**Background**

Fabricators who arc-weld frames and brackets need a six-axis industrial robot arm that carries a torch around a workpiece. The torch's hose pack, up to 40 mm thick, snags on clamps and wears out early. The arm is bolted to a welding cell's floor; the cell supplies the controller.

**Goals**

- Carry 6 kg at the tool mounting, with its centre of mass up to 80 mm ahead of the mounting face and 50 mm off its axis.
- Carry another 15 kg of wire feeder and fittings on the arm, and brake at 2 g.
- Reach 1.55 m from the first turning axis to the wrist centre.
- Work all round the base, and turn the tool a full turn each way.
- Move the three main joints at 150 degrees a second or more, and the tool at 400.
- Keep the torch within 0.5 mm of the seam at full reach.
- Lead the hose pack to the torch without loose loops.
- Hold its pose when power fails, and let one person free a single joint.

**Constraints**

- Volume: 600 a year.
- Works cost, without controller: 12,000 dollars or less.
- Mass: 300 kg at most. Base: within 550 by 750 mm.
- Floor: three M16 anchors, one standing 366 mm ahead of a pair 416 mm apart.
- Tool: six M6 screws and a 6 mm dowel on an 82 mm circle, with a 56 mm centring spigot.
- Supply: 400 V three-phase, about 600 W in motion.
- Weld dust and spatter; IP40.
- The maker is a mid-sized machine builder with milling, turning, gear cutting, sheet metal, welding and electronics assembly. Foundries, forges, moulders, extruders, stampers, die casters, printing bureaus and bearing and drive dealers are within reach.

## Design

**What the stretched arm asks**

The worst pose is the arm held straight out. I allow about 20 kg for the lower arm, 28 for the elbow, 13 for the forearm and 4 for the wrist, all to be weighed. About the shoulder, with the tool and the 15 kg of fittings, that gives 20 × 0.35 + 28 × 0.7 + 13 × 1.04 + 4 × 1.41 + 6 × 1.61 + 15 × 0.7 = 66 kg m, or some 648 N m. The elbow joint sees about 125 N m. The wrist's tilt axis sees 6 × 9.81 × 0.221 = 13 N m from the tool and about 3 from its own parts.

The links follow from the reach: the shoulder 150 mm ahead of axis 1, a 700 mm lower arm, then 110 mm up and 692 mm forward to the wrist centre. The tool face lies 135 mm further on.

**Where the hose goes**

The hose decides the front half of the robot. Strapped outside the forearm, it has to wrap round as axis 4 turns, and that is the loop that snags. I put it on axis 4 instead. It enters a hollow shaft of 52 mm bore at the elbow, leaves through a port in the forearm's root, lies in the open beside the beam, and passes through the tool flange's 50 mm bore. A 40 mm pack has 5 mm round it at the tightest place.

This rules out the common wrist drive, with motors behind the elbow and nested shafts down the forearm. Those tubes would have to surround the hose, and the forearm would become a thick closed drum. I set the beam to one side, from 45 to 140 mm off the axis, and lay both wrist motors in it, one above the other. The wrist is then held on one side only, so each of its two joints gets a crossed roller bearing of 60 by 90 mm, which takes tilting moments by itself.

**Turning 648 N m for the money**

For axes 1 and 2 I can buy precision cycloidal reducers or cut my own gears. A worm is cheap, but it wastes too much of a 600 W budget. Bought reducers are compact, but I expect four-figure prices for two of them to weigh heavily on a 12,000 dollar robot. The shop cuts gears, and if both axes share one train it makes 1,200 sets a year. So I choose three spur stages: 93/16 × 64/15 × 84/16 = 130.2. A 5.5 N m motor then gives 5.5 × 130.2 × 0.94 = 670 N m continuously and 1,800 at peak. Above gravity, about 1,150 N m is left at peak. With roughly 65 kg m², the motor's rotor included, that is nearly 18 rad/s², so the arm reaches 180 degrees a second in under 0.2 s.

The price of spur gears is play. The output mesh needs 0.12 mm so that it never binds, and on a 126 mm pitch radius that means 1.5 mm at the wrist. A 6 mm scissor wheel on the main wheel, turned by three springs of 375 N at 92 mm radius, holds the teeth together up to about 100 N m. The two faster meshes leave 0.16 mrad, or 0.24 mm at full reach. All flanks are ground after hardening, which goes to a subcontractor.

The main wheel is also the joint's hollow shaft, on two taper roller bearings, with the cables running through it. Twelve M10 screws on an 88 mm circle hold the next link by friction: 12 × 45 kN × 0.15 × 44 mm = 3.6 kN m, twice the peak torque.

**The lighter axes**

The same train at axis 3 would load the shoulder with iron. I buy a hollow strain wave unit of 100 to 1, driven over a 52/40 belt by a 750 W motor: 2.6 × 130 × 0.7 gives about 230 N m for the 125 needed, and the cables pass through its 46 mm bore.

Axis 4 needs about 22 N m with the wrist bent square: 15 from the length of wrist and tool and, at right angles to that, 16 from the offset of beam and load. A 0.64 N m motor, a 35 to 1 planetary gearbox and a 76/36 mesh give 42. Axis 5 gets 0.42 × 64 × 0.7, which I rate at 18 N m, for its 16, through a planetary head and a hypoid set. Axis 6 needs 3 N m and has 14. Its motor drives through the tilt pivot, so it also turns when axis 5 moves, and the controller must allow for that.

**Iron behind, aluminium in front**

At 600 a year, dies for die casting would not pay on parts this large, and weldments would need many pieces to form the oil rooms and cable ways. The fourteen housings, links and covers are therefore sand castings, machined where they meet something. Base, frame and the covers of the two gear trains in it are cast iron, since they hardly swing and hold bearing centres well. From the elbow forward it is aluminium, because every kilogram there loads the shoulder.

The lower arm is the exception. It must pass beside the frame, so its beam is only about 88 mm deep and 148 wide near the foot. In ductile iron with 6 mm walls its section modulus is near 10⁵ mm³, so even 1,800 N m makes under 20 MPa. Stiffness governs, and aluminium has less than half of it. One core gives the hollow for the cables.

Gears are case-hardened 16MnCr5. The main wheel is forged, as cutting a 256 mm rim and a 110 mm hub from bar would waste most of it. Flat lids are laser-cut, gaskets die-cut, bumpers moulded in rubber.

**A full turn needs a stop that moves**

A fixed pin and lug would cost axis 1 the angle of their own width. I hang a short dog under the frame. The pin in the base swings it 30 degrees either way before it meets a lug, so the hard stop comes about 2 degrees past each half turn. Axis 4 uses the same idea with rubber buffers. Axes 2 and 3 stop on rubber over metal lugs.

**Cables that twist**

Motor and resolver cables run up the joint centres and twist rather than bend. Each is clamped with its axis in mid-range. Axis 1 twists them 180 degrees in 0.38 m, axis 2 120 in 0.21 m, and axis 3 159 in 0.246 m, which is 646 degrees a metre for a cable good for 660. At axis 4 the wrist harness lies in a 400 mm loop round the hollow shaft.

Every motor has a spring brake. Six sunk buttons in the base each release one of them from a separate 24 V supply.

**Building and reaching it again**

Both gear trains go into the frame first; then the frame is lowered by its eye onto the base, which is screwed to an open trestle, and bolted from below, so that nobody reaches under a hanging load. The shop welds this trestle before the first frame is lifted. The hoist stays hooked on until the bolts are tight, as the frame rests on a hub only 110 mm wide. The lower arm follows, then the elbow, built on the bench. Harnesses are drawn in before the forearm goes on, and the wrist's plugs are joined while it is held off. Motors 1 and 2 come off from outside, and motor 4 comes out through the elbow cover without opening its gear case. The wrist harness unplugs under that cover. Without the brake of motor 2 or 3, removed or released, the arm falls, so a sling from a hoist must first hold the lower arm for motor 2, or the forearm for motor 3.

**Check against the brief**

- Payload of 6 kg plus 15 kg: met by estimate on axes 3 to 6. But the shoulder is to be tested: it needs 648 of 670 N m, on guessed masses, so weigh the first arm. Braking at 2 g: at the load this asks 648 + 65 × 19.6 / 1.61 = 1,440 N m of the shoulder, which has 1,800 at peak, so its drive can do it by estimate; the arm as a whole is to be tested.
- Reach: met. 150 + 700 + √(110² + 692²) = 1,551 mm; the tool face gets to 1,686. A forearm of 678 mm would spare the shoulder about 3 N m, but miss the reach by 13 mm.
- Full turn at the base: met, ±180 degrees. Tool: met, ±400.
- Speed: met, 180 degrees a second on the main joints and 500 at the tool, which takes 3,900 and 4,450 rpm from motors ordered for 4,500.
- Seam within 0.5 mm: missed, and to be tested once axis 4 is mended. Axis 4 is a weak one: its mesh and gearbox leave about 1.5 mrad, 0.2 mm at the tool face with the wrist square, and more at the torch tip. At the load's centre it is 0.32 mm, and 0.56 with the 0.24 of axis 1, so the pinion of axis 4 must be split like the main wheel, and sprung to hold the axis against its 22 N m. That takes 22 × 36 / 76 = 10.4 N m between its halves. How springs for this fit between the 14 mm shaft and the 50 mm root circle, and what the narrower teeth then bear, has still to be worked out. The gearbox would still leave 0.09 mm, which makes 0.33 with axis 1. The play of axes 5 and 6 comes on top, and must be added up before the new pinion is settled.
- Hose of 40 mm: it fits, with 50 mm clear. How it bends at full tilt is to be tested.
- Holding: to be tested; the shoulder motor's brake must hold 648 / 130.2 = 5 N m, so the motors of axes 1 and 2 are ordered with one of 10. Check that it fits the motor, runs on the 0.7 A of its lead and bears 640 J when it stops a falling arm: ½ × 65 × 3.14² = 320 J from full speed, and as much again as the arm sinks. Single release: met.
- Mass: met, about 260 kg. Base: met, 484 by 664 mm over the signal socket.
- Floor and tool patterns: met. Anchors: braking at 2 g makes about 3 × 770 N m = 2.3 kN m about axis 1, and over 362 mm that is 6.4 kN on one bolt.
- 400 V: met. 600 W: to be tested.
- IP40, weld dust and spatter: to be tested. The cable loop at axis 4 keeps me from promising more.
- Cost: not costed, so the 12,000 dollars are unproven until castings, gear grinding and drives are quoted. The shared gear train, sand castings and flat lids serve it.
- 600 a year: the processes suit it.

Some risks stay open. The wrist harness bends to about 21 mm radius in its loop, slightly tight, so its flex life needs a test; if it fails, the cable chamber must be widened. The twist at axis 3 is only 2% under its cable's limit, which 5 mm less free length would use up, so it joins that test. Only about 6 mm of iron parts the axis 1 oil bath from the oval cover's seat, so the first frames get a leak test. The frame's screw bosses are only just fed in the mould; I want the first casting sectioned. The 130 mm seat of the axis 4 bearing is fine-bored, since milling scatters more than its play allows.

Two things hold up the release. The model below still has the plain pinion on axis 4, with which you would miss the accuracy you asked for. And the shoulder's brake must first pass its check, for safety.

design.py (build123d, millimetres) builds the pieces and their assembly, and ends with product, the parts list, where each made piece names the folder of its shop programs. Its other words: bodies: what moves as one, the first standing still; joins: how the copies of a body hold; joints: a tree, each at 0 in the pose drawn; stops: copies that meet at the end of a range; couples: gears, screws, belts and cables; followers: pushed along until they touch; order: each copy with the way it comes from, and how far; show: about six seconds of the product at work; stands: false if it is held, hung or bolted down; mounted: what a wall, door or bench holds; pushed: stays until it is moved on; part_of: the larger machine; yearly: how many are made in a year; spec: the ratings, loads, sizes and flows of such a product; drives: what moves each axis; tools: tool points with their payload; harnesses: wires and cables with their ends, holds and runs, cut to length. Part 1 of 6:

FILE: design.py
"""Six-axis welding robot with hollow upper arm and wrist: 1.55 m reach, 6 kg."""
import math
from collections import defaultdict, namedtuple
from functools import cache
from itertools import pairwise

from build123d import *


# Places in a plane are (x, y) seen along Z, (x, z) seen along Y and (y, z) seen along X.
# A PLAN is a band drawn anticlockwise round circles (u, v, radius); a negative radius is a hollow.
# CORNERS are a polygon (u, v, radius), a BOX is (u0, v0, u1, v1, radius), a PROFILE is (radius, height, chamfer).

# ---- Skeleton
SHOULDER = (150, 486.5)  # axis 2
LOWER_ARM = 700
ELBOW_RISE = 110
FOREARM = 692
WRIST = 135

# ---- Shop practice
DRAFT = 1.5
STOCK, LID_STOCK = 3, 2  # on cast faces that are machined
LID_SEAT = 5  # under the screws of a cast lid
LEAD_IN = 0.5
EDGE_BREAK = 0.3  # on cut edges that a hand meets, by chamfer mill or tumbling; not drawn
DOWEL_GRIP = 0.012  # m6 pins
PIN_PAIR = ("Dowel 6x16", "Diamond pin 6x16")  # the round one places a piece, the other clocks it
DIAMOND_PLAY, DIAMOND_LAND, DIAMOND_WAIST = 0.01, 0.8, 0.8  # the g6 head of a diamond pin: under size, width of its two lands, and across them as a share of the diameter
LIGHT_PRESS, PRESS, SHRINK = 0.02, 0.04, 0.06  # hubs go on hot, and shanks go in chilled
SHIM = 0.3  # picked between 0.1 and 0.5 to set a preload or a mesh
PILOT_PLAY = 0.06
STRETCH = 0.022  # of soft caps and rings on their seats
LIP_GRIP, RIM_GRIP = 1.4, 0.3  # of shaft seals, on the diameter
O_RING, O_RING_GROOVE = 1.5, (5, 1.15)  # cord; its recess, over the spigot's diameter and deep
GASKET, GASKET_GAP, GASKET_LAND = 1, 0.8, 2  # a cover seats on the metal land round the recess of its gasket
MOTOR_SLIDE = 0.25  # how far motors 1 and 2 can move to set their mesh
SYNC_MARK = 4  # a pair faces each other across every joint at its zero
PITCH = {3: 0.5, 4: 0.7, 5: 0.8, 6: 1, 8: 1.25, 10: 1.5, 12: 1.5, 16: 1.5}  # M12 and M16 fine: plugs and glands
CLEARANCE = {3: 3.4, 4: 4.5, 5: 5.5, 6: 6.6, 8: 9, 10: 11, 16: 18.5}
CAP_HEAD = {3: (5.5, 2.5), 4: (7, 3), 5: (8.5, 4), 6: (10, 5), 8: (13, 6), 10: (16, 8), 16: (24, 14)}  # ISO 4762: head, key
BUTTON_HEAD = {4: (7.6, 2.2, 2.5), 5: (9.5, 2.75, 3), 6: (10.5, 3.3, 4), 8: (14, 4.4, 5)}  # ISO 7380: head, height, key
WASHERS = {5: (10, 1), 6: (11, 1.6), 8: (15, 1.6), 10: (20, 2)}  # captive on the combi screws: outside, thickness

# ---- Bearings and seals
Ring = namedtuple("Ring", "bore outside width")
Bearing = namedtuple("Bearing", "bore outside width journal housing")  # seats k5 to m5, and M6 to N6
HUB_BEARING = Bearing(110, 150, 25, 110.03, 149.97)  # 32922
TAIL_BEARING = Bearing(80, 110, 20, 80.025, 109.975)  # 32916
PINION_BEARING = Bearing(20, 42, 15, 20.01, 41.98)  # 32004
COUNTER_BEARING = Bearing(15, 35, 11, 15.01, 34.99)  # NJ202
ROLL_BEARING = Bearing(90, 130, 16, 90.02, 130.02)
ROLL_TAIL_BEARING = Bearing(60, 78, 10, 60.02, 78.02)  # 61812; its outer ring slides in H7
WRIST_BEARING = Bearing(60, 90, 13, 60.01, 89.99)  # crossed rollers
SMALL_BEARING = Bearing(10, 19, 5, 10.006, 18.99)  # 61800
SHAFT_NEEDLES = Bearing(10, 14, 10, 10, 13.975)  # HK1010
IDLER_NEEDLES = Bearing(8, 12, 8, 8, 11.98)  # HK0808
HYPOID_NEEDLES = Bearing(14, 20, 12, 14, 19.965)  # HK1412, R6 in aluminium
HYPOID_BEARING = Bearing(10, 30, 14, 10.01, 30.01)  # 3200; its outer ring is clamped in H6
HUB_SEAL = Ring(120, 140, 7.5)
TAIL_SEAL = Ring(85, 100, 9)
ROLL_SEAL = Ring(100, 120, 8)
ROLL_TAIL_SEAL = Ring(60, 72, 8)
WRIST_SEAL = Ring(70, 85, 8)
HOSE_SEAL = Ring(55, 63, 5)
SHOULDER_V_RING = Ring(124, 164, 18)
ELBOW_V_RING = Ring(110, 130, 14)
TRACK_RELIEF = 0.1  # a seal's track or a pilot is this much under the seat of a ring that passes over it
SHIMS = {"Pinion": Ring(37, 41.8, SHIM), "Roll": Ring(120, 129.8, SHIM), "Wrist": Ring(82, 89.8, SHIM), "Motor": Ring(30.1, 40, SHIM), "Hypoid": Ring(25, 29.8, SHIM),
         "Turn wheel": Ring(10.1, 13, SHIM), "Ring gear": Ring(56.2, 66, SHIM), "Bevel": Ring(10.1, 16, 1), "Dog": Ring(12.1, 18, 0.5)}
HUB_NUT, HYPOID_NUT = Ring(80, 105, 15), Ring(10, 18, 4)  # DIN 981
ROLL_NUT, FLANGE_NUT = Ring(90, ROLL_SEAL.bore, 12), Ring(60, 72, 6.5)  # they clamp the inner rings of the crossed rollers of axes 4 and 6
NUT_PITCH, THREAD_RELIEF, NUT_SLOT = {90: 1, 80: 2, 60: 1, 10: 0.75}, (1.6, 2), (6, 1.5)  # relief: under the diameter, and wide; slot: wide and deep
GREASE_SHIELD = Ring(80.1, 110, 1)
LIMITER, SCISSOR_SLEEVE = (8.4, 12, 15, 1.5), (5.4, 10, 15, 1.5)  # flanged steel sleeves: bore, outside, flange and its thickness

# ---- The gear train of axes 1 and 2; heights count from the cover's joint face into the case
# A mesh's backlash outlasts run-out, gears 15 K warmer than their case and the bored centres: together these close the output mesh by 0.055 and the others by 0.035
Gear = namedtuple("Gear", "module teeth low high backlash shift", defaults=[0])
SHIFT = 0.35
MAIN_WHEEL, OUTPUT_PINION = Gear(3, 84, 25, 57, 0.12, -SHIFT), Gear(3, 16, 24, 63, 0.12, SHIFT)
SECOND_WHEEL, COUNTER_PINION = Gear(2, 64, 5, 24, 0.04, -SHIFT), Gear(2, 15, 4, 25, 0.04, SHIFT)
FIRST_WHEEL, MOTOR_PINION = Gear(1, 93, 62, 74, 0.04, -SHIFT), Gear(1, 16, 61, 75, 0.04, SHIFT)
# Three springs of 375 N turn a thin wheel on the main one against the pinion's other flank, so the output mesh has no play below 100 N m
SCISSOR_WHEEL = MAIN_WHEEL._replace(low=MAIN_WHEEL.high, high=OUTPUT_PINION.high)
Spring = namedtuple("Spring", "wire outside coils free fitted")
SCISSOR_SPRING, SPRING_POCKET = Spring(3, 16, 5, 32, 27), 16.4
SCISSOR_CIRCLE, SCISSOR_ANGLES, SCISSOR_PILOT, SCISSOR_POST, SCISSOR_FLOAT = 184, (70, 190, 310), 95, 22, 0.15
SETTING_PIN = (-62, 0)  # a pin through both wheels holds their teeth in line until the pinion is in
WHEEL_ROOM = 3  # round and over each wheel, milled wherever the casting comes near
Key = namedtuple("Key", "shaft width height length sunk middle")  # DIN 6885
SECOND_KEY, FIRST_KEY = Key(30, 8, 7, 14, 4, 14), Key(17, 5, 5, 10, 3, 68.5)
HUB_END, HUB_TAIL, HUB_BORE, HUB_BOLT_CIRCLE, HUB_FLANGE, HUB_WASHER = -28, 119, 62, 88, 20, 4
HUB_STEP, LINER_BARB = HUB_END + 8, 0.4  # the liner snaps behind a step in the hub's bore
HUB_RECESS, HUB_BOSS, TAIL_BOSS, TAIL_NICHE = 8, (81, 22), (65, 104), (58, 154)  # radius and top of each
# The hub's bearings stand back to back, packed with grease outside the oil seals: the flange is the shoulder of one cone, and a nut behind the other sets their preload
HUB_BEARING_AT, HUB_SEAL_AT, TAIL_SEAL_AT, TAIL_BEARING_AT = 5, 14, 74, 82  # their shoulders; the oil presses each seal onto its own
CAGE_ROOM = {"hub": (142, 6), "tail": (103, 5), "pinion": (37, 3)}  # diameter, and depth behind the cup
SEAL_CONE = (2, 6)  # leads a lip onto its track: rise and length
PINION_SEATS, COUNTER_SEATS, END_FLOAT = (-10, 78), (-11, 86), 0.2
BOSS_FACE, COUNTER_BOSS_FACE = 65, 76
WHEEL_WINDOWS = (3, 44, 188)  # count, size, circle
PULLER_SLOT = (11, 2.5)  # behind each outer ring in a blind seat: width, depth
PINION_SHANK, SHANK_GRIP = (12, 80, 102), 0.03
MOTOR_FACE, COVER_DEPTH, COVER_SEAT, CASE_WALL, CASE_BOSS = 108, 19, 8, 13, 11
CASE_FLANGE = (20, 20, 16, 30)  # it joins the screw bosses inside each joint face, and feeds them in the mould: width, height, and the length and angle of its run-out

# ---- Servo motors: lengths count from the mounting face to the end of each section
Servo = namedtuple("Servo", "size flange stator brake resolver cap pilot nose holes screw shaft reach")
MAIN_MOTOR = Servo(92, 12, 116, 152, 194, 76, 70, 5, 37, 6, 20, 28)  # 1.7 kW
ELBOW_MOTOR = Servo(80, 8, 85, 120, 143, 66, 70, 3, 32, 5, 19, 27)  # 750 W
ROLL_MOTOR = Servo(56, 0, 45, 73, 95, 54, 44, 8, 0, 4, 6, 14)  # 200 W
ROLL_HEAD = Servo(56, 6, 55, 0, 0, 0, 74, 0, 0, 4, 14, 30)  # its planetary gearbox
ROLL_HEAD_RATIO, ROLL_HEAD_PLAY, ROLL_HEAD_SCREWS = 35, 0.02, (65, 8)  # its body is g6 in H7 and takes the tooth force; the screws take only the torque
WRIST_MOTOR = Servo(40, 5, 62, 88, 106, 38, 30, 40, 16, 3, 6, 52)  # 150 W
GEARED_MOTOR = WRIST_MOTOR._replace(pilot=24, nose=3, reach=16)  # at axis 5 a planetary head takes the place of its long nose, and the end of its shaft is the sun
TILT_HEAD_RATIO, TILT_CARRIER = 4, ((10, -20), (20, -7))  # the carrier's journal and cage: diameter and end of each
NUT_ROOM = (23, 9)  # in the end of nose and head: diameter, depth
DRIVE_FLATS, DRIVE_PLAY, DRIVE_FLOAT = (5, 18), 0.01, 1  # each shaft slides into its hypoid pinion and turns it by two flats: across them, length; play, and room at the end
MOTOR_PLUGS = {MAIN_MOTOR: (92, 170), ELBOW_MOTOR: (40, 69), ROLL_MOTOR: (34, 84)}  # power, signal
PLUG_BODY = (30, 26, 36)  # across, height, reach of the cable nut

# ---- Cable clips: the bundle that each grips
CLIP_BAND, CLIP_WALL, CLIP_TAIL = 12, 1.5, 9
TRUNK, ARM_BUNDLE, WRIST_BUNDLE = 13, 10, 7

# ---- Base
FOOT_RADIUS, FOOT_REAR, FOOT_FRONT, FOOT_HALF = 240, -393, 255, 242
DRUM_HEIGHT, BASE_WALL = 95, 13
CROWN_PROFILE = [(0, 85), (200, 85), (197, 99), (130, 113), (104, 131), (99, 137), (72, 137), (70, 175), (0, 175)]
MOAT_PROFILE = [(190, 91), (208, 91), (213, 97), (190, 97)]
DOME_PROFILE = [(0, 70), (196, 70), (194, 85), (124, 99), (92, 121), (59, 122), (57, 141), (28, 141), (28, 205), (0, 205)]
WING_FRONT, WING_KNEE, WING_TOE, WING_HEIGHT = -172, -288, 10, 130
SOCKET_Y, SOCKET_DOWN = 190, 58
SOCKET_SIZE, SOCKET_HOLES, SOCKET_WINDOW = (113, 43, 33), (103, 32), (82, 35)  # heavy-duty size 16B
CONNECTOR_BOX, BOX_TOP = (FOOT_REAR, -148, -168, 148, 16), 133
BOX_LID, BOX_MOUTH, LID_THICK = (-383, -139, -178, 139, 10), (-364, -120, -197, 120, 12), 5
PANEL_BOX, PANEL_X, PANEL_THICK, SMALL_LID = (-128, 58, 128, 118, 14), -384, 4, 3
OPTION_PLAN, OPTION_SCREWS = [(-92, 88, 17), (-6, 88, 17)], [(y, z) for y in (-92, -49, -6) for z in (76.5, 99.5)]
SIGNAL_SOCKET, SPARE_HOLE = (88, 88), (36, 88)
BRAKE_BUTTONS, BUTTON = [(-9 - 16 * k, 88) for k in range(6)], (10, 12, 20)  # one for each axis; thread, head, length behind the panel
ANCHORS, ANCHOR_SEAT = [(230, 0), (-136, 208), (-136, -208)], 38
ANCHOR_NICHES = [(205, -30, 290, 30, 16), (-175, 176, -82, 290, 16), (-175, -290, -82, -176, 16)]
GUIDE_SLEEVE, GUIDE_BORE = (46, 25, 8), (35.02, 6)  # foot, spigot and its length; 35 H8 for the two bushes in the floor that locate the robot
STOP_PIN = (183, 0, 20, 170)  # x, y, diameter, top; it bears the drive's peak torque, and is renewed when a crash has bent it
PIN_SEAT, PIN_DEPTH = 108, 40
DRUM_PLUG, DRUM_PLUG_SEAT = (-20, 219), 92  # on the rim of the drum
PIN_SCREW, PIN_SCREW_AT = (6, 12), (0, 80)  # set screw in the front niche
FLOOR_PLATE_TOP, FLOOR_PLATE = 9, 5
FLOOR_SCREWS = [(155, 155), (0, 220), (-260, 220), (-370, 100), (-370, -100), (-260, -220), (0, -220), (155, -155)]
BOARD_AT, BOARD_SIZE, BOARD_POST = (-308, 0), (180, 100, 1.6), 10
BOARD_HOLES = [(x, y) for y in (45, -45) for x in (-85, 0, 85)]
BATTERY_AT, BATTERY = (-228, -85), (26, 52)
EARTH_SCREW, BASE_CLIP = (-208, 105), (-207, 0)

# ---- Frame
LOWER_JOINT, OVAL_JOINT, OVAL_BACK, FRAME_PARTING = 192, -102, -16, -28
LOWER_PLAN = [(0, 0, 163), (-107, 100, 98), (-222, 120, 55), (-238, -50, 40)]
LOWER_EAVES, LOWER_TOP, DECK_TOP = 249, 265, 296
DECK_BOX = (-268, -65, -60, 136, 18)
NECK_RADIUS, NECK_BOTTOM, CLOSURE = 106, 140, 18
OVAL_PLAN = [(*SHOULDER, 162), (104, 355, 85), (150, 323, 84), (195, 345, 117)]  # the flat between the two small circles leaves a wall round the main wheel of axis 1
OVAL_SCREWS = [(262, 578), (293, 492), (292, 398), (280, 302), (193, 247), (116, 261), (44, 330), (16, 430), (14, 535), (78, 611), (175, 628)]
OVAL_DOWELS, LOWER_DOWELS = [(280, 552), (28, 385)], [(134, -65), (-263, 22)]
FEED_BOSSES = [OVAL_SCREWS[k] for k in (0, 2, 9)]  # these run through to the back of the oval case, where risers stand
OIL_PLUGS, DRAIN_PLUG, FILL_PLUG = [(246, 513), (250, 272)], (-195, -66), (-235, 95)
SIDE_PLUG, SIDE_PLUG_SEAT = (-100, 232), 198  # the drain of a robot that hangs on a wall
FILL_SEAT, OIL_LEVEL, AIR_DOME, AIR_DOME_TOP = 294, 272, (-254, 62, -156, 122, 16), 285  # axis 1 is filled to the tip of the vent plug's dipstick, halfway up the top bearing of its countershaft
DOG_PIVOT, DOG_SEAT, DOG, DOG_SWING, DOG_LUG = (-230, 0), 167, (55, 16, 15), 30, (42, 10)  # length, width, thickness; lugs: along the dog, radius
SHOULDER_SCREW, ROLL_DOG_SCREW = (12, 16, 10, 16, 18, 8), (10, 16, 8, 13, 16, 7)  # ISO 7379: shoulder, thread and head, each with its length
PINION_BULGE, BULGE_FACE, COUNTER_BULGE = (229, 264, 68), -68, (220, 329)
EYE, EYE_HOLE = (-5, 595, 36), 36
HOOD_PLAN = [(132, 488, 92), (-108, 378, 20), (-110, 318, 18), (118, 318, 18), (178, 358, -40)]
HOOD_BACK, HOOD_FACE, HOOD_WALL, HOOD_RIM, HOOD_FLOOR, CABLE_COVER = -66, 100, 8, 13, 288, 14
ACCESSORY_BOSSES = [(185, 512), (90, 512), (137, 433)]
HOOD_SCREWS = [(192, 548), (92, 562), (15, 495), (-60, 429), (-120, 350), (-60, 308), (60, 308), (131, 364), (203, 442)]
GLAND_PLATES, GLAND_PLATE, GLAND_TURN, GLAND_SCREWS, GLAND_WINDOW = [(-72, 385), (-32, 330)], (56, 64, 5), 36, (44, 52), 42
GLANDS = {"Power": (16, -10, 7.6), "Signal": (12, 12, 4.6)}  # thread, place, cable
MOTOR_1, MOTOR_2, PINION_1_ANGLE, PINION_2_ANGLE = (-205, 0), (228, 268), 142, -94
FRAME_CLIPS = [((0, 425), -9.5, 0, TRUNK), ((78, 452), 88, -55, ARM_BUNDLE)]  # place, seat, way of the tail, bundle
FRAME_EARTH, FRAME_EARTH_SEAT = (85, 365), 30
LEAD_CLIP, LEAD_CLIP_SEAT = (6, 214), 164
DAMPER_CORNERS, DAMPER_SCREW, DAMPER = [(33, 412, 5), (70, 358, 20), (142, 352, 6), (108, 412, 8)], (80, 386), 20
DAMPER_LUG, DAMPER_LUG_HEIGHT, DAMPER_WELL = [(52, 402, 4), (76, 368, 10), (124, 364, 4), (102, 402, 4)], 16, (22, 6)  # the iron under the rubber
V_RING_TRACK = (168, 2)

# ---- Lower arm, from axis 2
ARM_PARTING, ARM_WALL = -168, 6
ARM_ROWS = [(10, 78, -232, -142), (115, 74, -231, -143), (350, 64, -214, -130), (530, 56, -201, -119), (690, 55, -200, -118)]  # z, half width, outer and inner face
FOOT_HUB = (83, -136, -236, -242, 124)  # radius, inner face, outer face, cap seat, mouth
HEAD_HUB = (67, -109, -205, -210, 112)
FOOT_RIM, HEAD_RIM = (14, STOCK), (11, LID_STOCK)  # round each cap: depth, and stock in its bore
SHOULDER_CAP, ELBOW_CAP, CORE_CAP = 134, 126, 68
GUIDE_BOSSES = [(275, -226), (425, -214)]  # z, face
GUIDE_SPAN = 80
ARM_PADS = [((12, 516), -118), ((-34, 513), -118), ((46, 224), -136), ((-33, 191), -138)]  # where the core's chaplets stand: place, face
CORE_HOLE = (400, -122, 58)  # z, face, diameter
BUMPER_AT, BUMPER, BUMPER_SEAT = (58, -155, 570), (60, 12), 7
SHOULDER_LUG = ((18, 56), (60, 86))  # size, place
ELBOW_LUG, LUG_BUFFER, LUG_BUFFER_HEIGHT = (76, 102, 5.5, 4), (72, 106, 14, 6), 16  # wedges about axis 3: inner and outer radius, half angle, corner
ARM_CLIP_SEAT, ARM_EARTH = -186, (8, 409)

# ---- Elbow, from axis 3
ELBOW_CORNERS = [(58, 84, 14), (-112, 84, 22), (-162, 30, 22), (-162, -110, 25), (-105, -170, 25), (-46, -170, 20), (46, -108, 16)]
BULGE_CORNERS = [(-4, -35, 18), (-160, -35, 18), (-160, -109, 24), (-104, -168, 24), (-47, -168, 19), (-4, -139, 18)]
RAMP_CORNERS = ([(38, -41, 10), (-44, -41, 10), (-44, -134, 10), (30, -104, 10)], [(-14, -45, 10), (-44, -45, 10), (-44, -130, 10), (-14, -122, 10)])  # the bulge runs out to the front: foot, top
ELBOW_SEAT, ELBOW_SEAM, ELBOW_LID, ELBOW_BULGE, ELBOW_WALL, COVER_WALL = -62, 92, 135, 168, 6, 4.5
ELBOW_SCREWS = [(49, 75), (-25, 77), (-98, 77), (-155, 10), (-155, -85), (-100, -162), (-30, -151), (42, -58)]
ELBOW_BOSS = (15, 40, 23)
BARREL_RADIUS, BARREL_BACK = 100, -41
BARREL_WEB, BARREL_WEB_AT = [(42, -12, 2), (87, -12, 4), (91, -58, 5), (53, -92, 5), (42, -92, 2)], -45
RIB, TUBE_RIB = 8, [(14, 30), (55, 30), (55, 90)]  # thickness; over and beside the hose tube
# The stop of axis 3 lands flat on 13 mm of rubber: 46 J squeeze it by 8 mm with 15 kN, which lifts the farthest screw of the foot by 4 kN
ELBOW_STOP, STOP_FOOT, STOP_BLADE, STOP_SCREW_SEAT = (72.5, 98), (-38, 38, 15), (4.5, 16.5, 33), 8  # radii; angles and height of each
FEEDER_BOSSES, FEEDER_FACE = [(x, y) for x in (-20, -90) for y in (-26, 64)], 93  # four M8 for the wire feeder
ELBOW_EARTHS = [(-115, -22), (-115, 2)]
REDUCER_FLANGE, REDUCER_BODY, REDUCER_OUTPUT, REDUCER_INPUT = (175, 14, 158), (140, 40), (118, 30, 88), (64, 48, 55)  # hollow unit 40
REDUCER_BORE, REDUCER_SHAFT, REDUCER_PILOT, HEAD_FLANGE, LINER_SEAT, LINER_COLLAR = 46, 55, 70, 17, 58, (66, 3)
LINER_MOUTH, LINER_SNOUT = -144, 49  # its snout keeps the harness on axis 3 as far as the bend into the lower arm
BELT_PITCH, BELT_WIDTH, BELT_CENTRES, BELT_ANGLE, PULLEY_TEETH = 5, 15, 109.6, -123, (52, 40)  # HTD 5M, 450 long
MOTOR_PLATE, MOTOR_POSTS = (8, 14), [(-116, -60), (-112, -122), (-7, -112)]
Bracket = namedtuple("Bracket", "thick width foot height holes")
CABLE_BRACKET, BRACKET_AT = Bracket(2, 30, 26, 96, [(-8, 17), (8, 17)]), (1, -21)
BRACKET_WAIST = (8, 8, 12)  # for the tie: from the tip, length, width
ROLL_WHEEL, ROLL_PINION, ROLL_MOTOR_ANGLE = Gear(1.5, 76, 63, 79, 0.06), Gear(1.5, 36, 62, 80, 0.06), -55
ROLL_KEY = Key(14, 5, 5, 14, 3, 71)
ROLL_TUBE, ROLL_BACK, ROLL_JOINT, ROLL_FLANGE, ROLL_CHAMBER, ROLL_FRONT = 12, 47, 82, 93, 110, 124
ROLL_SEAL_AT, ROLL_CASE_WALL = 101.5, 16  # the wall feeds its screw bosses in the mould
ROLL_STOP, ROLL_STOP_ANGLE, ROLL_STOP_TOP = [(70, 14), (88, 6)], 165, 133  # the gear cover's stop lug: two circles, each at its radius
ROLL_CASE_PLAN = [(0, ELBOW_RISE, 91), (-69, 96, 21), (-52, 28, -18), (-18, -31, 9), (16, -31, 9), (35, -27, -9), (55, -4, 14), (48, 41, 43)]
ROLL_SCREWS = [(76, 84), (52, 172), (-30, 185), (-80, 104), (56, -7)]  # the last stands 30 mm low, clear of the pinion
ROLL_DOWELS = [(80, 124), (-62, 162)]
GREASE_SCREWS, GREASE_SEAT, GREASE_DRAIN = [(45, 30), (60, 50)], 106, (65, 11)  # on the pinion's dome, and below it
RIM_SCREW_ANGLES, RIM_LUG = (5, 96), 7  # two small screws on the rim of the cone
ROLL_MOTOR_SEAT, ROLL_TAIL_AT, CHAMBER_BORE, ROLL_CONE = 50, 30, 124, 76
GUIDE_RING = (116, 141, 9)  # bore, outside, height
CHANNEL_CORNERS = [(-24, -39, 8), (24, -39, 8), (43, 66, 6), (-37, 66, 6)]
CHANNEL_SCREWS = [(-13, -32), (13, -32), (32, 38), (-26, 36)]
CHANNEL_FACE, CHANNEL_CLIP = 121, (0, 28)

# ---- Forearm, along axis 4 from above axis 3
ROOT_ROWS = [(134, 68, 71), (262, 55, 58), (338, 44, 46.5)]  # x, radius, half height
BEAM_ROWS = [(292, 48), (500, 51), (542, 52), (555, 62), (580, 62)]  # x, half height
BEAM_SIDES, FOREARM_PARTING, FOREARM_WALL = (45, 140), 115, 6
BEAM_ROOM, MOTOR_ROOM, MOTOR_ROOM_DEPTH = (50, -42.5, 135, 42.5, 12), (74, -44, 134.5, 44, 10.5), 110  # as cored, and as milled round the wrist motors
ROLL_DOG, ROLL_DOG_THICK, ROLL_DOG_AT, ROLL_DOG_SEAT = [(0, 0, 12), (38, 0, 7)], 20, 120, 147  # its pivot stands opposite the stop lug
ROLL_DOG_SWING, ROLL_DOG_CRUSH, ROLL_BUFFER = 20, 15, (22, 13, 22)  # to each buffer, and on into it; the buffer's diameter, height and place along the dog
PORT_FACE, PORT_WALL, PORT_BORE, PORT_CIRCLE, PORT_PILOT, PORT_SKIM = 262, 12, 52, 74, 88, 1
SIDE_BOX, SIDE_BOX_FROM, SIDE_FACE, SIDE_COVER = (135, -73, 306, 73, 13), 104, 132, 11
SIDE_SCREWS = [(x, z) for x in (144, 220, 297) for z in (-65, 65)]
BEAM_PANEL = (345, -31, 512, 31, 10)
KEEL_ROWS = [(134, (66, -74, 98, -65, 3)), (232, (48, -63.5, 74, -56, 3))]  # a rib from the root to the round boss underneath
FOREARM_BOSSES = [([(345, 62)], 8, 40, 53), ([(345, 62), (480, 62)], 8, -40, -55), ([(172, 83), (198, 60)], 12, 58, 68), ([(312, 87)], 8, 44, 54), ([(238, 55)], 27, -53, -64)]  # places, radius, foot, top
ACCESSORY_PAD = 16.5  # from the mouth of an accessory hole to the inside of the wall
WRIST_JOINT, WRIST_SCREWS, WRIST_FLANGE = -115, [(y, z) for y in (53, 132) for z in (-54, 54)], 20
WRIST_DOWELS = [(92, -52), (92, 52)]
FOREARM_CLIP, FOREARM_EARTH, FOREARM_CLIP_SEAT = (262, 0), (284, -24), 72

# ---- Wrist, from where axes 4, 5 and 6 meet
DRUM_RADIUS, DRUM_FACES, DRUM_SCREW_CIRCLE, WRIST_PARTING = 56, (65.5, 142), 101, 104
BLOCK_CORNERS = [(-125, -62, 8), (-78, -62, 14), (-35, -30, 8), (-35, 30, 8), (-78, 62, 14), (-125, 62, 8)]
BLOCK_SLOPE = [(-113, 44), (-92, 66)]
WRIST_PLUGS = [(-103, -14), (-103, 14)]
OUTER_PLUG, TOP_PLUG, TOP_PLUG_SEAT = (-73, 12), (-54, 93.5), 38  # grease goes into the drum at one and leaves at the other
GREASE_PLUG, GREASE_WAY, OUTER_WAY, TOP_WAY = (6, 8), 4, (133, 128), 6  # the outer way's height at the drum and at its plug; where the top way turns into the drum
SPUR_PORT, BEVEL_PORT, GREASE_TRANSFER = (45, 52), (70, 0), (66, 11)  # the same for the tilt housing and nose, from below
LEAD_BRACKET, LEAD_BRACKET_AT = Bracket(3, 30, 22, 184, [(-6, 15), (6, 15)]), (77, 0)
TILT_MOTOR, TURN_MOTOR, HYPOID_RATIO, HYPOID_WHEEL, HYPOID_PINION = (105, -21), (110, 21), 16, 78, 14
PIVOT_FLANGE, PIVOT_SEAT, PIVOT_FACE, PIVOT_BEARING_AT, PIVOT_WHEEL_CIRCLE, PIVOT_DOWEL = 78, 54, 57, 76, 40, (-30, 0)
PIVOT_SCREW_CIRCLE, PIVOT_SCREW_ANGLES = 64, (68, 90, 112, 248, 270, 292)
TILT_RADIUS, TILT_SIDES, TILT_BACK, TILT_CONE, TILT_JOINT, TILT_LID = 46, (29, 58), 36, 62, 78, 6.5
TILT_LID_SCREWS, TILT_LID_BOSS, TILT_LID_PLATE = [(66, -22), (66, 22), (38, -36), (38, 36)], (60, 0, 8), 8
TILT_LID_DOWELS, TILT_DOWEL_DEPTH = [(54, -29), (54, 29)], 5.5
WRIST_GEAR, BEVEL_MODULE, BEVEL_TEETH, BEVEL_FACE = Gear(1.5, 19, 49, 56, 0.02), 1.25, (18, 60), 8
NOSE_RADIUS, NOSE_END, NOSE_LUG, NOSE_SCREW_CIRCLE, NOSE_SCREW_ANGLES = 52, 120, 9, 114, (35, 49, 128, 232, 311, 325)
HYPOID_NEEDLES_AT, HYPOID_BEARING_AT, FLANGE_BEARING_AT, RING_GEAR_SEAT, RING_GEAR_AT, RING_GEAR_GRIP = -46, -61, 93, 56, 86, 0.09
SEAL_SHOULDER = (80, 1.5)  # between each wrist bearing and its seal: bore and thickness
FLANGE, FLANGE_THICK, FLANGE_BORE, FLANGE_RECESS, FLANGE_CIRCLE = 98, 14, 50, 56, 82


# ======== Geometry
AXES = {"X": Vector(1, 0, 0), "Y": Vector(0, 1, 0), "Z": Vector(0, 0, 1)}
CUT = Mode.SUBTRACT


def point(axis, at, level):
    u, v = at
    return Vector({"X": (level, u, v), "Y": (u, level, v), "Z": (u, v, level)}[axis])


def on(axis, at, level, way=1, turn=0):
    """A place whose z runs along the axis, or against it."""
    return Plane(point(axis, at, level), point(axis, polar(1, turn), 0), AXES[axis] * way).location


def polar(radius, angle, about=(0, 0)):
    return about[0] + radius * math.cos(math.radians(angle)), about[1] + radius * math.sin(math.radians(angle))


def heading(a, b):
    return math.degrees(math.atan2(b[1] - a[1], b[0] - a[0]))


def bolt_circle(diameter, count, start=0, about=(0, 0)):
    return [polar(diameter / 2, start + 360 * k / count, about) for k in range(count)]


def four(size, about=(0, 0), turn=0):
    return [polar(v * size[1] / 2, turn + 90, polar(u * size[0] / 2, turn, about)) for u, v in ((1, 1), (-1, 1), (-1, -1), (1, -1))]


def disc(radius, at=(0, 0)):
    return [(*at, radius)]


def corners(polygon):
    """The plan of a polygon with rounded corners."""
    plan = []
    for before, (u, v, radius), after in zip(polygon[-1:] + polygon, polygon, polygon[1:] + polygon[:1]):
        way = heading(before, (u, v))
        bend = (heading((u, v), after) - way + 180) % 360 - 180
        radius = math.copysign(radius, bend)
        plan.append((*polar(radius / math.cos(math.radians(bend / 2)), way + 90 + bend / 2, (u, v)), radius))
    return plan


def box(u0, v0, u1, v1, radius):
    return corners([(u0, v0, radius), (u1, v0, radius), (u1, v1, radius), (u0, v1, radius)])


def oblong(size, radius, about=(0, 0), turn=0):
    return corners([(*at, radius) for at in four(size, about, turn)])


def wedge(inner, outer, angle, radius, about=(0, 0), turn=0):
    """A trapezium whose flanks point at a centre."""
    return corners([(*polar(r / math.cos(math.radians(angle)), turn + side * angle, about), radius) for r, side in ((inner, -1), (outer, -1), (outer, 1), (inner, 1))])


def sector(inner, outer, start, end, radius):
    """A part of a ring, with round corners."""
    def corner(r, angle, side):
        return (*polar(r + 0.02, angle + side * math.degrees(math.asin(radius / r))), radius)

    return [corner(outer - radius, start, 1), (0, 0, outer), corner(outer - radius, end, -1), corner(inner + radius, end, -1), (0, 0, -inner), corner(inner + radius, start, 1)]


def grown(plan, by):
    return [(u, v, radius + by) for u, v, radius in plan]


def face(plan):
    """The sketch inside a plan."""
    with BuildSketch() as sketch:
        if len(plan) == 1:
            with Locations(plan[0][:2]):
                Circle(plan[0][2])
        else:
            pairs = list(zip(plan, plan[1:] + plan[:1]))
            outward = [heading(a, b) - math.degrees(math.acos((a[2] - b[2]) / math.dist(a[:2], b[:2]))) for a, b in pairs]
            with BuildLine():
                for k, (a, b) in enumerate(pairs):
                    sweep = (outward[k] - outward[k - 1]) % 360 - 360 * (a[2] < 0)
                    ThreePointArc(*[polar(a[2], outward[k - 1] + sweep * part, a) for part in (0, 0.5, 1)])
                    Line(polar(a[2], outward[k], a), polar(b[2], outward[k], b))
            make_face()
    return sketch.face()


def spaced(plan, count, start=0.0):
    """Even places round a plan, to the millimetre."""
    rim = face(plan).outer_wire()
    return [(round(p.X), round(p.Y)) for p in (rim @ ((start + k / count) % 1) for k in range(count))]


def chamfered(profile):
    points = []
    for before, here, after in zip(profile[-1:] + profile, profile, profile[1:] + profile[:1]):
        points += [polar(here[2], heading(here, to), here) for to in (before, after)] if here[2:] else [here]
    return points


def sleeve(bore, outside, low, high, edge=LEAD_IN):
    return [(bore / 2, low, edge), (outside / 2, low, edge), (outside / 2, high, edge), (bore / 2, high, edge)]


def stepped(start, *steps, bore=0):
    """The profile of a shaft: each step is a diameter and where it ends. Outer corners take a lead-in."""
    sizes = [0, *(d for d, _ in steps), 0]
    profile = [(bore / 2, start, 1) if bore else (0, start)]
    for k, (d, end) in enumerate(steps):
        for z, beside in ((start, sizes[k]), (end, sizes[k + 2])):
            profile.append((d / 2, z, LEAD_IN) if d - beside > 7 * LEAD_IN else (d / 2, z))
        start = end
    return profile + [(bore / 2, start, 1) if bore else (0, start)]


# ======== Features
def pad(axis, plan, start, end, draft=DRAFT, edge=0, mode=Mode.ADD):
    """A plan extruded from start to end, with draft, and a radius round its far edge."""
    place = on(axis, (0, 0), start, math.copysign(1, end - start))
    if Plane(place).y_dir.dot(point(axis, (0, 1), 0)) < 0:
        plan = [(u, -v, radius) for u, v, radius in reversed(plan)]
    with BuildPart() as block:
        extrude(face(plan), abs(end - start), dir=(0, 0, 1), taper=draft)
        if edge:
            fillet(block.faces().sort_by(Axis.Z)[-1].edges(), edge)
    add(place * block.part, mode=mode)


def slab(axis, plan, low, parting, high, draft=DRAFT, edge=0):
    """A pad each way from the mould's parting."""
    with BuildPart() as both:
        pad(axis, plan, parting, low, draft, edge)
        pad(axis, plan, parting, high, draft, edge)
    add(both.part)


def bosses(axis, places, radius, start, end, draft=3, edge=0, mode=Mode.ADD):
    with BuildPart() as boss:
        pad(axis, disc(radius), start, end, draft, edge)
    add([Pos(point(axis, at, 0)) * boss.part for at in places], mode=mode)


def turned(profile, place=Location(), mode=Mode.ADD):
    with BuildPart() as body:
        with BuildSketch(Plane.XZ):
            Polygon(*chamfered(profile), align=None)
        revolve(axis=Axis.Z)
    add(place * body.part, mode=mode)


def lofted(axis, sections, ruled=True, mode=Mode.ADD):
    """A body through (level, plan) sections."""
    loft([on(axis, (0, 0), level, -1 if axis == "Y" else 1) * face(plan) for level, plan in sections], ruled=ruled, mode=mode)


def blend(part, radius):
    """A casting radius where the last feature met the body."""
    fillet(part.edges(Select.NEW), radius)


# A cut runs along an axis from its mouth to its floor; the programs are written from the same lists.
Cut = namedtuple("Cut", "kind name axis places size mouth floor frame", defaults=[None])  # a slanted cut has a frame of its own


def milled(name, axis, plan, mouth, floor):
    return Cut("mill", name, axis, plan, 0, mouth, floor)


def undercut(name, axis, plan, way_in, mouth, floor):
    """A room behind a smaller hole, which is given as (u, v, diameter)."""
    return Cut("undercut", name, axis, plan, way_in, mouth, floor)


def sync_mark(axis, at, level, way=1):
    return drilled("sync mark", axis, [at], SYNC_MARK, level + way, level - 1.5 * way)


def hole(kind):
    return lambda name, axis, places, size, mouth, floor: Cut(kind, name, axis, places, size, mouth, floor)


seat, recess, drilled, tapped, reamed, countersunk = map(hole, ("seat", "recess", "drill", "tap", "ream", "sink"))
CENTRE = [(0, 0)]
DRILL_POINT = math.tan(math.radians(20))
TAP_RUNOUT, REAM_RUNOUT, REAM_STOCK, SUNK_HEAD = 2, 1, (0.2, 0.5), 2.24


def sealed_seat(name, axis, places, size, mouth, floor):
    """A seat with the recess of an O-ring at its mouth."""
    step = mouth + math.copysign(O_RING_GROOVE[1], floor - mouth)
    return [recess(f"O-ring of the {name}", axis, places, round(size) + O_RING_GROOVE[0], mouth, step), seat(name, axis, places, size, step, floor)]


def blind_seat(name, axis, at, size, mouth, floor):
    """A seat with a slot across its floor, where a puller's claws get behind the ring."""
    slot = [(*polar(side * (size - PULLER_SLOT[0] - 0.5) / 2, 0, at), PULLER_SLOT[0] / 2) for side in (-1, 1)]
    return [seat(name, axis, [at], size, mouth, floor), milled("puller slot", axis, slot, floor, floor + math.copysign(PULLER_SLOT[1], floor - mouth))]


def gasket_recess(axis, plan, level, way):
    return milled("gasket recess", axis, grown(plan, -GASKET_LAND), level, level + way * GASKET_GAP)


def core_size(cut):
    """The drill that goes before a tap or a reamer."""
    return round(cut.size - (PITCH[cut.size] if cut.kind == "tap" else REAM_STOCK[cut.size > 13]), 1)


def hole_profile(cut):
    r, depth = cut.size / 2, abs(cut.mouth - cut.floor)
    if cut.kind == "seat":
        return [(0, 0), (r + LEAD_IN, 0), (r, -LEAD_IN), (r, -depth), (0, -depth)]
    if cut.kind == "recess":
        return [(0, 0), (r, 0), (r, -depth), (0, -depth)]
    if cut.kind == "sink":
        head, r = SUNK_HEAD * r, CLEARANCE[cut.size] / 2
        return [(0, 0), (head, 0), (r, r - head), (r, -depth), (0, -depth)]
    if cut.kind == "drill":
        return [(0, 0), (r, 0), (r, -depth), (0, -depth - r * DRILL_POINT)]
    core, end = core_size(cut) / 2, depth + (TAP_RUNOUT * PITCH[cut.size] if cut.kind == "tap" else REAM_RUNOUT)
    return [(0, 0), (r, 0), (r, -depth), (core, -depth), (core, -end), (0, -end - core * DRILL_POINT)]


def machine(cuts):
    tools = []
    for cut in cuts:
        with BuildPart() as tool:
            if cut.kind in ("mill", "undercut"):
                pad(cut.axis, cut.places, cut.mouth, cut.floor, draft=0)
                places = [Location()]
            elif cut.kind == "rim":
                pad(cut.axis, cut.places, cut.mouth, cut.floor, draft=0)
                pad(cut.axis, [cut.size], cut.mouth, cut.floor, draft=0, mode=CUT)
                places = [Location()]
            else:
                turned(hole_profile(cut))
                places = [on(cut.axis, at, cut.mouth, math.copysign(1, cut.mouth - cut.floor)) for at in cut.places]
        tools += [(cut.frame or Location()) * place * tool.part for place in places]
    if tools:
        add(tools, mode=CUT)


def cored(outside, room):
    with BuildPart() as casting:
        add(outside)
        add(room, mode=CUT)
    return casting.part


def plate(plan, thickness, holes=(), window=None):
    """Flat stock: holes are (places, diameter)."""
    with BuildSketch() as blank:
        add(face(plan))
        if window:
            add(face(window), mode=CUT)
        for places, diameter in holes:
            with Locations(*places):
                Circle(diameter / 2, mode=CUT)
    extrude(blank.sketch, thickness, dir=(0, 0, 1))


# ======== Gears
def tip(gear):
    return round(gear.module * (gear.teeth + 2 + 2 * gear.shift), 2)


def centres(a, b):
    return a.module * (a.teeth + b.teeth) / 2


def flank(module, teeth, backlash, shift=0):
    """One side of a 20 degree tooth gap that lies on +x, from the root outward."""
    pitch, pressure = module * teeth / 2, math.radians(20)
    base, root, top = pitch * math.cos(pressure), pitch - (1.25 - shift) * module, pitch + (1 + shift) * module
    half = (math.pi / 2 + backlash / 2 / module - 2 * shift * math.tan(pressure)) / teeth - math.tan(pressure) + pressure
    radii = [max(base, root) + (top - max(base, root)) * (k / 4) ** 1.5 for k in range(5)]
    curve = [polar(r, math.degrees(half + math.tan(a := math.acos(base / r)) - a)) for r in radii]
    return [polar(root, math.degrees(half))] * (root < base) + curve


def toothed(profile, gear):
    """A turned blank with its rim of teeth; one tooth stands on +x."""
    side, core = flank(gear.module, gear.teeth, gear.backlash, gear.shift), tip(gear) / 2 - 2.25 * gear.module - 0.3
    turned([(core, z) if r == tip(gear) / 2 else (r, z, *edge) for r, z, *edge in profile])
    gap = [(x, -y) for x, y in reversed(side)] + side
    edges = []
    for k in range(gear.teeth):
        points = [Vector(p).rotate(Axis.Z, 360 * (k + 0.5) / gear.teeth) for p in gap]
        edges += [Edge.make_three_point_arc(*three) for three in (points[:3], points[2:5], points[-5:-2], points[-3:])]
        edges += [Edge.make_line(*two) for two in [*zip(points[4:-5], points[5:-4]), (points[-1], points[0].rotate(Axis.Z, 360 / gear.teeth))]]
    extrude(Pos(0, 0, gear.low) * Face(Wire(edges), [Wire.make_circle(core - 0.3)]), gear.high - gear.low, dir=(0, 0, 1))


def meshed(gear, at, turn, mate, mate_at):
    """The turn of a mate whose teeth fall into this gear's gaps."""
    way = heading(at, mate_at)
    return way + 180 + 180 / mate.teeth + (way - turn) * gear.teeth / mate.teeth


def key_plan(key):
    return [(0, key.middle + side * (key.length - key.width) / 2, key.width / 2) for side in (-1, 1)]


def keyseat(key):
    return milled("keyseat", "X", key_plan(key), key.shaft / 2 + 1, key.shaft / 2 - key.sunk)


def keyway_top(key):
    return key.shaft / 2 - key.sunk + key.height + 0.3


def bevel_point(teeth, mate, inward, height):
    """A point of a bevel gear's section, whose apex is the origin: inward along the pitch cone, and modules above it."""
    cone, length = math.atan2(teeth, mate), BEVEL_MODULE * math.hypot(teeth, mate) / 2
    part, h = 1 - inward / length, height * BEVEL_MODULE
    return part * (length * math.sin(cone) + h * math.cos(cone)), part * (length * math.cos(cone) - h * math.sin(cone))


def bevel_teeth(teeth, mate):
    cone = math.atan2(teeth, mate)
    virtual = teeth / math.cos(cone)
    back = Plane((0, 0, bevel_point(teeth, mate, 0, -virtual / 2)[1]), (math.cos(cone), 0, -math.sin(cone)), (math.sin(cone), 0, math.cos(cone)))
    side = flank(BEVEL_MODULE, virtual, WRIST_GEAR.backlash)
    rim = [back.from_local_coords(p) for p in [*side[:-1], *((side[-1][0] + 0.2, way * (side[-1][1] + 0.1)) for way in (1, -1)), *((x, -y) for x, y in reversed(side[:-1]))]]
    gap = Solid.make_loft([Wire.make_polygon([p * part for p in rim]) for part in (0.76, 1.03)], ruled=True)
    add([Rot(0, 0, 360 * (k + 0.5) / teeth) * gap for k in range(teeth)], mode=CUT)


Train = namedtuple("Train", "axis joint hub pinion counter motor")


def train(axis, joint, hub, angle, motor, side):
    """Where the four shafts of a main gearbox stand."""
    pinion = polar(centres(MAIN_WHEEL, OUTPUT_PINION), angle, hub)
    a, b, c = centres(SECOND_WHEEL, COUNTER_PINION), centres(FIRST_WHEEL, MOTOR_PINION), math.dist(pinion, motor)
    swing = math.degrees(math.acos((a * a + c * c - b * b) / (2 * a * c)))
    return Train(axis, joint, hub, pinion, polar(a, heading(pinion, motor) + side * swing, pinion), motor)


TRAIN_1 = train("Z", LOWER_JOINT, (0, 0), PINION_1_ANGLE, MOTOR_1, -1)
TRAIN_2 = train("Y", OVAL_JOINT, SHOULDER, PINION_2_ANGLE, MOTOR_2, 1)
HUB_SCREWS, HUB_DOWEL = bolt_circle(HUB_BOLT_CIRCLE, 12, 15), (HUB_BOLT_CIRCLE / 2, 0)

SCISSOR_POSTS, SCISSOR_JOURNAL = [polar(SCISSOR_CIRCLE / 2, angle) for angle in SCISSOR_ANGLES], SCISSOR_PILOT - 0.03
SCISSOR_TURN = math.degrees(2 * MAIN_WHEEL.backlash / (MAIN_WHEEL.module * MAIN_WHEEL.teeth))
SPRING_SEATS = [polar(SCISSOR_SLEEVE[1] / 2 + SCISSOR_SPRING.fitted, angle - 90, polar(SCISSOR_CIRCLE / 2, angle + SCISSOR_TURN)) for angle in SCISSOR_ANGLES]
HUB_PILOT, HUB_NUT_AT = HUB_BEARING.bore - TRACK_RELIEF, TAIL_BEARING_AT + TAIL_BEARING.width + GREASE_SHIELD.width


def seal_track(seal, journal, start, end):
    """A track from its shoulder to its end, and the cone from there down to a journal."""
    foot = end + math.copysign(SEAL_CONE[1], end - start)
    shoulder = [(seal.bore / 2 - SEAL_CONE[0], foot)] if seal.bore - journal > 3 * SEAL_CONE[0] else []
    return [(seal.bore / 2, start), (seal.bore / 2, end), *shoulder, (journal / 2, foot)]


def coned(profile, seal, end):
    """A profile whose seal track has a short cone at one end, which begins under the free lip."""
    k = next(k for k, corner in enumerate(profile) if corner[:2] == (seal.bore / 2, end))
    way = 1 if profile[k + 1][0] == seal.bore / 2 else -1
    return profile[:k] + [(seal.bore / 2 - 1, end), (seal.bore / 2, end + 2 * way)][::way] + profile[k + 1:]


def spring_pocket(angle, post, end):
    """A trough from a post to the flat that the spring stands on."""
    levels = MAIN_WHEEL.high, MAIN_WHEEL.high - SPRING_POCKET
    return [milled("spring pocket", "Z", [(*post, SPRING_POCKET / 2), (*polar(9, angle + 90, end), SPRING_POCKET / 2)], *levels),
            milled("spring seat", "Z", [(*polar(side * (SPRING_POCKET + 1) / 2, angle, polar(5.5, angle + 90, end)), 5.5) for side in (-1, 1)], *levels)]


def wheel_holes(gear):
    return [recess("oil windows", "Z", bolt_circle(WHEEL_WINDOWS[2], WHEEL_WINDOWS[0]), WHEEL_WINDOWS[1], gear.high, gear.low - 1), reamed("setting pin", "Z", [SETTING_PIN], 8, gear.high, gear.low - 1)]


MAIN_WHEEL_PROFILE = [(HUB_BORE / 2 + 1, HUB_END, LEAD_IN), (HUB_PILOT / 2, HUB_END, 1), (HUB_PILOT / 2, HUB_END + HUB_RECESS), (HUB_BEARING.journal / 2, HUB_END + HUB_RECESS + 1),
                      *reversed(seal_track(HUB_SEAL, HUB_BEARING.journal, MAIN_WHEEL.low, HUB_SEAL_AT)), (tip(MAIN_WHEEL) / 2, MAIN_WHEEL.low, LEAD_IN),
                      (tip(MAIN_WHEEL) / 2, MAIN_WHEEL.high, LEAD_IN), (SCISSOR_JOURNAL / 2, MAIN_WHEEL.high), (SCISSOR_JOURNAL / 2, SCISSOR_WHEEL.high, LEAD_IN),
                      *seal_track(TAIL_SEAL, TAIL_BEARING.journal, SCISSOR_WHEEL.high, TAIL_SEAL_AT - 2),
                      (TAIL_BEARING.journal / 2, HUB_NUT_AT - 4), (HUB_NUT.bore / 2 - 1.5, HUB_NUT_AT - 4), (HUB_NUT.bore / 2 - 1.5, HUB_NUT_AT), (HUB_NUT.bore / 2, HUB_NUT_AT),
                      (HUB_NUT.bore / 2, HUB_TAIL, 1), (HUB_BORE / 2, HUB_TAIL, 1), (HUB_BORE / 2, HUB_STEP), (HUB_BORE / 2 + 1, HUB_STEP)]
HUB_LINER_END = HUB_END - HUB_FLANGE - HUB_WASHER - 4
HUB_LINER_RADIUS = HUB_BORE / 2 - 0.3
HUB_LINER_BEAD = [(HUB_LINER_RADIUS, HUB_STEP - 6), (HUB_BORE / 2 + LINER_BARB, HUB_STEP - 3), (HUB_BORE / 2 + LINER_BARB, HUB_STEP - 0.5), (HUB_LINER_RADIUS, HUB_STEP - 0.5)]
HUB_LINER_PROFILE = [(27, HUB_LINER_END, 2), (HUB_LINER_RADIUS, HUB_LINER_END, LEAD_IN), *HUB_LINER_BEAD, (HUB_LINER_RADIUS, HUB_TAIL - 22), (HUB_BORE / 2 + PRESS, HUB_TAIL - 20),
                     (HUB_BORE / 2 + PRESS, HUB_TAIL, LEAD_IN), (34, HUB_TAIL), (34, HUB_TAIL + 3, LEAD_IN), (27, HUB_TAIL + 3, 2)]
MAIN_WHEEL_CUTS = [tapped("hub screws", "Z", HUB_SCREWS, 10, HUB_END, HUB_END + 20), reamed("dowel", "Z", [HUB_DOWEL], 6, HUB_END, HUB_END + 9),
                   *(cut for alike in zip(*map(spring_pocket, SCISSOR_ANGLES, SCISSOR_POSTS, SPRING_SEATS)) for cut in alike), *wheel_holes(MAIN_WHEEL),
                   recess("room for the nuts", "Z", SCISSOR_POSTS, 18, MAIN_WHEEL.low, MAIN_WHEEL.high - SCISSOR_POST + SCISSOR_SLEEVE[3] + SCISSOR_FLOAT),
                   drilled("ways for the posts", "Z", SCISSOR_POSTS, SCISSOR_SLEEVE[1] + 1, MAIN_WHEEL.low, MAIN_WHEEL.high - SPRING_POCKET + 1)]
OUTPUT_PINION_PROFILE = stepped(PINION_SEATS[0] + 1, (PINION_BEARING.journal, PINION_SEATS[0] + PINION_BEARING.width), (SECOND_KEY.shaft + SHRINK, OUTPUT_PINION.low),
                                (tip(OUTPUT_PINION), OUTPUT_PINION.high), (PINION_BEARING.journal, PINION_SEATS[1] - 1))
COUNTERSHAFT_PROFILE = stepped(COUNTER_SEATS[0] + 1, (COUNTER_BEARING.journal, COUNTER_SEATS[0] + COUNTER_BEARING.width), (20, COUNTER_PINION.low), (tip(COUNTER_PINION), COUNTER_PINION.high),
                               (22, FIRST_WHEEL.low), (FIRST_KEY.shaft + PRESS, COUNTER_SEATS[1] - COUNTER_BEARING.width), (COUNTER_BEARING.journal, COUNTER_SEATS[1] - 1))
MOTOR_PINION_PROFILE = stepped(MOTOR_PINION.low, (tip(MOTOR_PINION), MOTOR_PINION.high), (14, PINION_SHANK[1]), (PINION_SHANK[0] + SHANK_GRIP, PINION_SHANK[2]))


def wheel_profile(gear, bore):
    return sleeve(bore, tip(gear), gear.low, gear.high)


def gear_shaft(profile, gear, cuts=()):
    with BuildPart() as shaft:
        toothed(profile, gear)
        machine(cuts)
    return shaft.part


def keyed_wheel(gear, key):
    with BuildPart() as wheel:
        toothed(wheel_profile(gear, key.shaft), gear)
        with BuildSketch(Plane.XY.offset(gear.low)):
            Rectangle(keyway_top(key), key.width, align=(Align.MIN, Align.CENTER))
        extrude(amount=gear.high - gear.low, mode=CUT)
    return wheel.part


def make_main_wheel():
    return gear_shaft(MAIN_WHEEL_PROFILE, MAIN_WHEEL, MAIN_WHEEL_CUTS)


def make_output_pinion():
    return gear_shaft(OUTPUT_PINION_PROFILE, OUTPUT_PINION, [keyseat(SECOND_KEY)])


def make_countershaft():
    return gear_shaft(COUNTERSHAFT_PROFILE, COUNTER_PINION, [keyseat(FIRST_KEY)])


def make_motor_pinion():
    return gear_shaft(MOTOR_PINION_PROFILE, MOTOR_PINION)


def make_second_wheel():
    return keyed_wheel(SECOND_WHEEL, SECOND_KEY)


def make_first_wheel():
    return keyed_wheel(FIRST_WHEEL, FIRST_KEY)


SCISSOR_WHEEL_CUTS = [*wheel_holes(SCISSOR_WHEEL), countersunk("post screws", "Z", SCISSOR_POSTS, 5, SCISSOR_WHEEL.high, SCISSOR_WHEEL.low - 1)]


def make_scissor_wheel():
    return gear_shaft(wheel_profile(SCISSOR_WHEEL, SCISSOR_PILOT), SCISSOR_WHEEL, SCISSOR_WHEEL_CUTS)


def make_scissor_spring():
    return make_shim(Ring(SCISSOR_SPRING.outside - 2 * SCISSOR_SPRING.wire, SCISSOR_SPRING.outside, SCISSOR_SPRING.fitted))


def make_hub_liner():
    return revolved(HUB_LINER_PROFILE)


def make_hub_washer():
    with BuildPart() as washer:
        plate(disc(54.5), HUB_WASHER, [(HUB_SCREWS, CLEARANCE[10]), (CENTRE, HUB_BORE + 4)])
    return washer.part


# ======== Base
def foot_plan(inset):
    radius = 24 - inset
    return [(0, 0, FOOT_RADIUS - inset), *((FOOT_REAR + 24, side * (FOOT_RADIUS - 24), radius) for side in (1, -1))]


WING_SLOPE = heading((FOOT_REAR, WING_TOE), (WING_KNEE, WING_HEIGHT))
SLOPE = Rot(0, -WING_SLOPE, 0)
SLOPE_KNEE, SLOPE_FACE = polar(math.hypot(WING_KNEE, WING_HEIGHT), heading((0, 0), (WING_KNEE, WING_HEIGHT)) - WING_SLOPE)
SOCKETS = [(SLOPE_KNEE - SOCKET_DOWN, side * SOCKET_Y) for side in (1, -1)]  # power, user
SOCKET_SEAT = SLOPE_FACE - 1.5
PEDESTAL = LOWER_JOINT + HUB_END
V_RING_SEAT, ZERO_PIN = LOWER_JOINT + FOOT_HUB[1] - OVAL_JOINT, (0, 150)  # at the zero of axis 1 a pin goes through the neck into the base
LID_SCREWS = [(x, y) for x in (BOX_LID[0] + 9, BOX_LID[2] - 9) for y in (-130, -45, 45, 130)] + [(-280, -130), (-280, 130)]
PANEL_SCREWS = [(y, z) for y in (-116, 0, 116) for z in (PANEL_BOX[1] + 7, PANEL_BOX[3] - 7)]
BASE_CUTS = [
    milled("foot", "Z", box(FOOT_REAR - 30, -FOOT_HALF - 30, FOOT_FRONT + 30, FOOT_HALF + 30, 50), -STOCK - 1, 0),
    milled("rebate for the floor plate", "Z", foot_plan(8), 0, FLOOR_PLATE_TOP),
    recess("washer seat", "Z", CENTRE, 112, PEDESTAL - HUB_FLANGE - STOCK - 1, PEDESTAL - HUB_FLANGE),
    milled("front foot", "Z", oblong((80, 66), 11, (FOOT_RADIUS, 0)), 0, FLOOR_PLATE_TOP),
    seat("guide sleeves", "Z", ANCHORS, GUIDE_SLEEVE[1], FLOOR_PLATE_TOP, FLOOR_PLATE_TOP + GUIDE_SLEEVE[2] + 1),
    tapped("floor plate screws", "Z", FLOOR_SCREWS, 6, FLOOR_PLATE_TOP, FLOOR_PLATE_TOP + 13),
    milled("pedestal", "Z", disc(85), PEDESTAL + HUB_RECESS + STOCK + 1, PEDESTAL + HUB_RECESS),
    Cut("rim", "V-ring seat", "Z", disc(85), (0, 0, SHOULDER_V_RING.bore / 2), PEDESTAL + HUB_RECESS, V_RING_SEAT),
    seat("hub pilot", "Z", CENTRE, HUB_PILOT + PILOT_PLAY, PEDESTAL + HUB_RECESS, PEDESTAL),
    reamed("hub dowel", "Z", [HUB_DOWEL], 6.02, PEDESTAL, PEDESTAL - 8),
    drilled("sync mark", "Y", [ZERO_PIN], 6, 73, 63),
    recess("cable way", "Z", CENTRE, HUB_BORE, PEDESTAL, PEDESTAL - HUB_FLANGE - 1),
    drilled("hub screws", "Z", HUB_SCREWS, CLEARANCE[10], PEDESTAL, PEDESTAL - HUB_FLANGE - 1),
    milled("lid face", "Z", grown(box(*BOX_LID), 20), BOX_TOP + STOCK + 1, BOX_TOP),
    gasket_recess("Z", box(*BOX_LID), BOX_TOP, -1),
    tapped("lid screws", "Z", LID_SCREWS, 6, BOX_TOP, BOX_TOP - 13),
    recess("anchor seats", "Z", ANCHORS, 36, ANCHOR_SEAT + STOCK, ANCHOR_SEAT),
    drilled("anchor holes", "Z", ANCHORS, CLEARANCE[16], 0, ANCHOR_SEAT + STOCK),
    recess("plug seat", "Z", [DRUM_PLUG], 26, DRUM_HEIGHT + 1, DRUM_PLUG_SEAT),
    tapped("plug", "Z", [DRUM_PLUG], 16, DRUM_PLUG_SEAT, DRUM_PLUG_SEAT - 16),
    recess("stop pin seat", "Z", [STOP_PIN[:2]], 40, PIN_SEAT + STOCK, PIN_SEAT),
    reamed("stop pin", "Z", [STOP_PIN[:2]], STOP_PIN[2], PIN_SEAT, PIN_SEAT - PIN_DEPTH),
    tapped("stop pin screw", "X", [PIN_SCREW_AT], PIN_SCREW[0], ANCHOR_NICHES[0][0] + 3, STOP_PIN[0] + 6),
    tapped("panel screws", "X", PANEL_SCREWS, 5, PANEL_X, PANEL_X + 15),
    *(cut._replace(frame=SLOPE) for at in SOCKETS for cut in (
        milled("socket seat", "Z", oblong((136, 58), 11, at), SLOPE_FACE + 1, SOCKET_SEAT),
        milled("socket window", "Z", oblong(SOCKET_WINDOW, 5.5, at), SOCKET_SEAT, SOCKET_SEAT - 16),
        tapped("socket screws", "Z", four(SOCKET_HOLES, at), 4, SOCKET_SEAT, SOCKET_SEAT - 9)))]
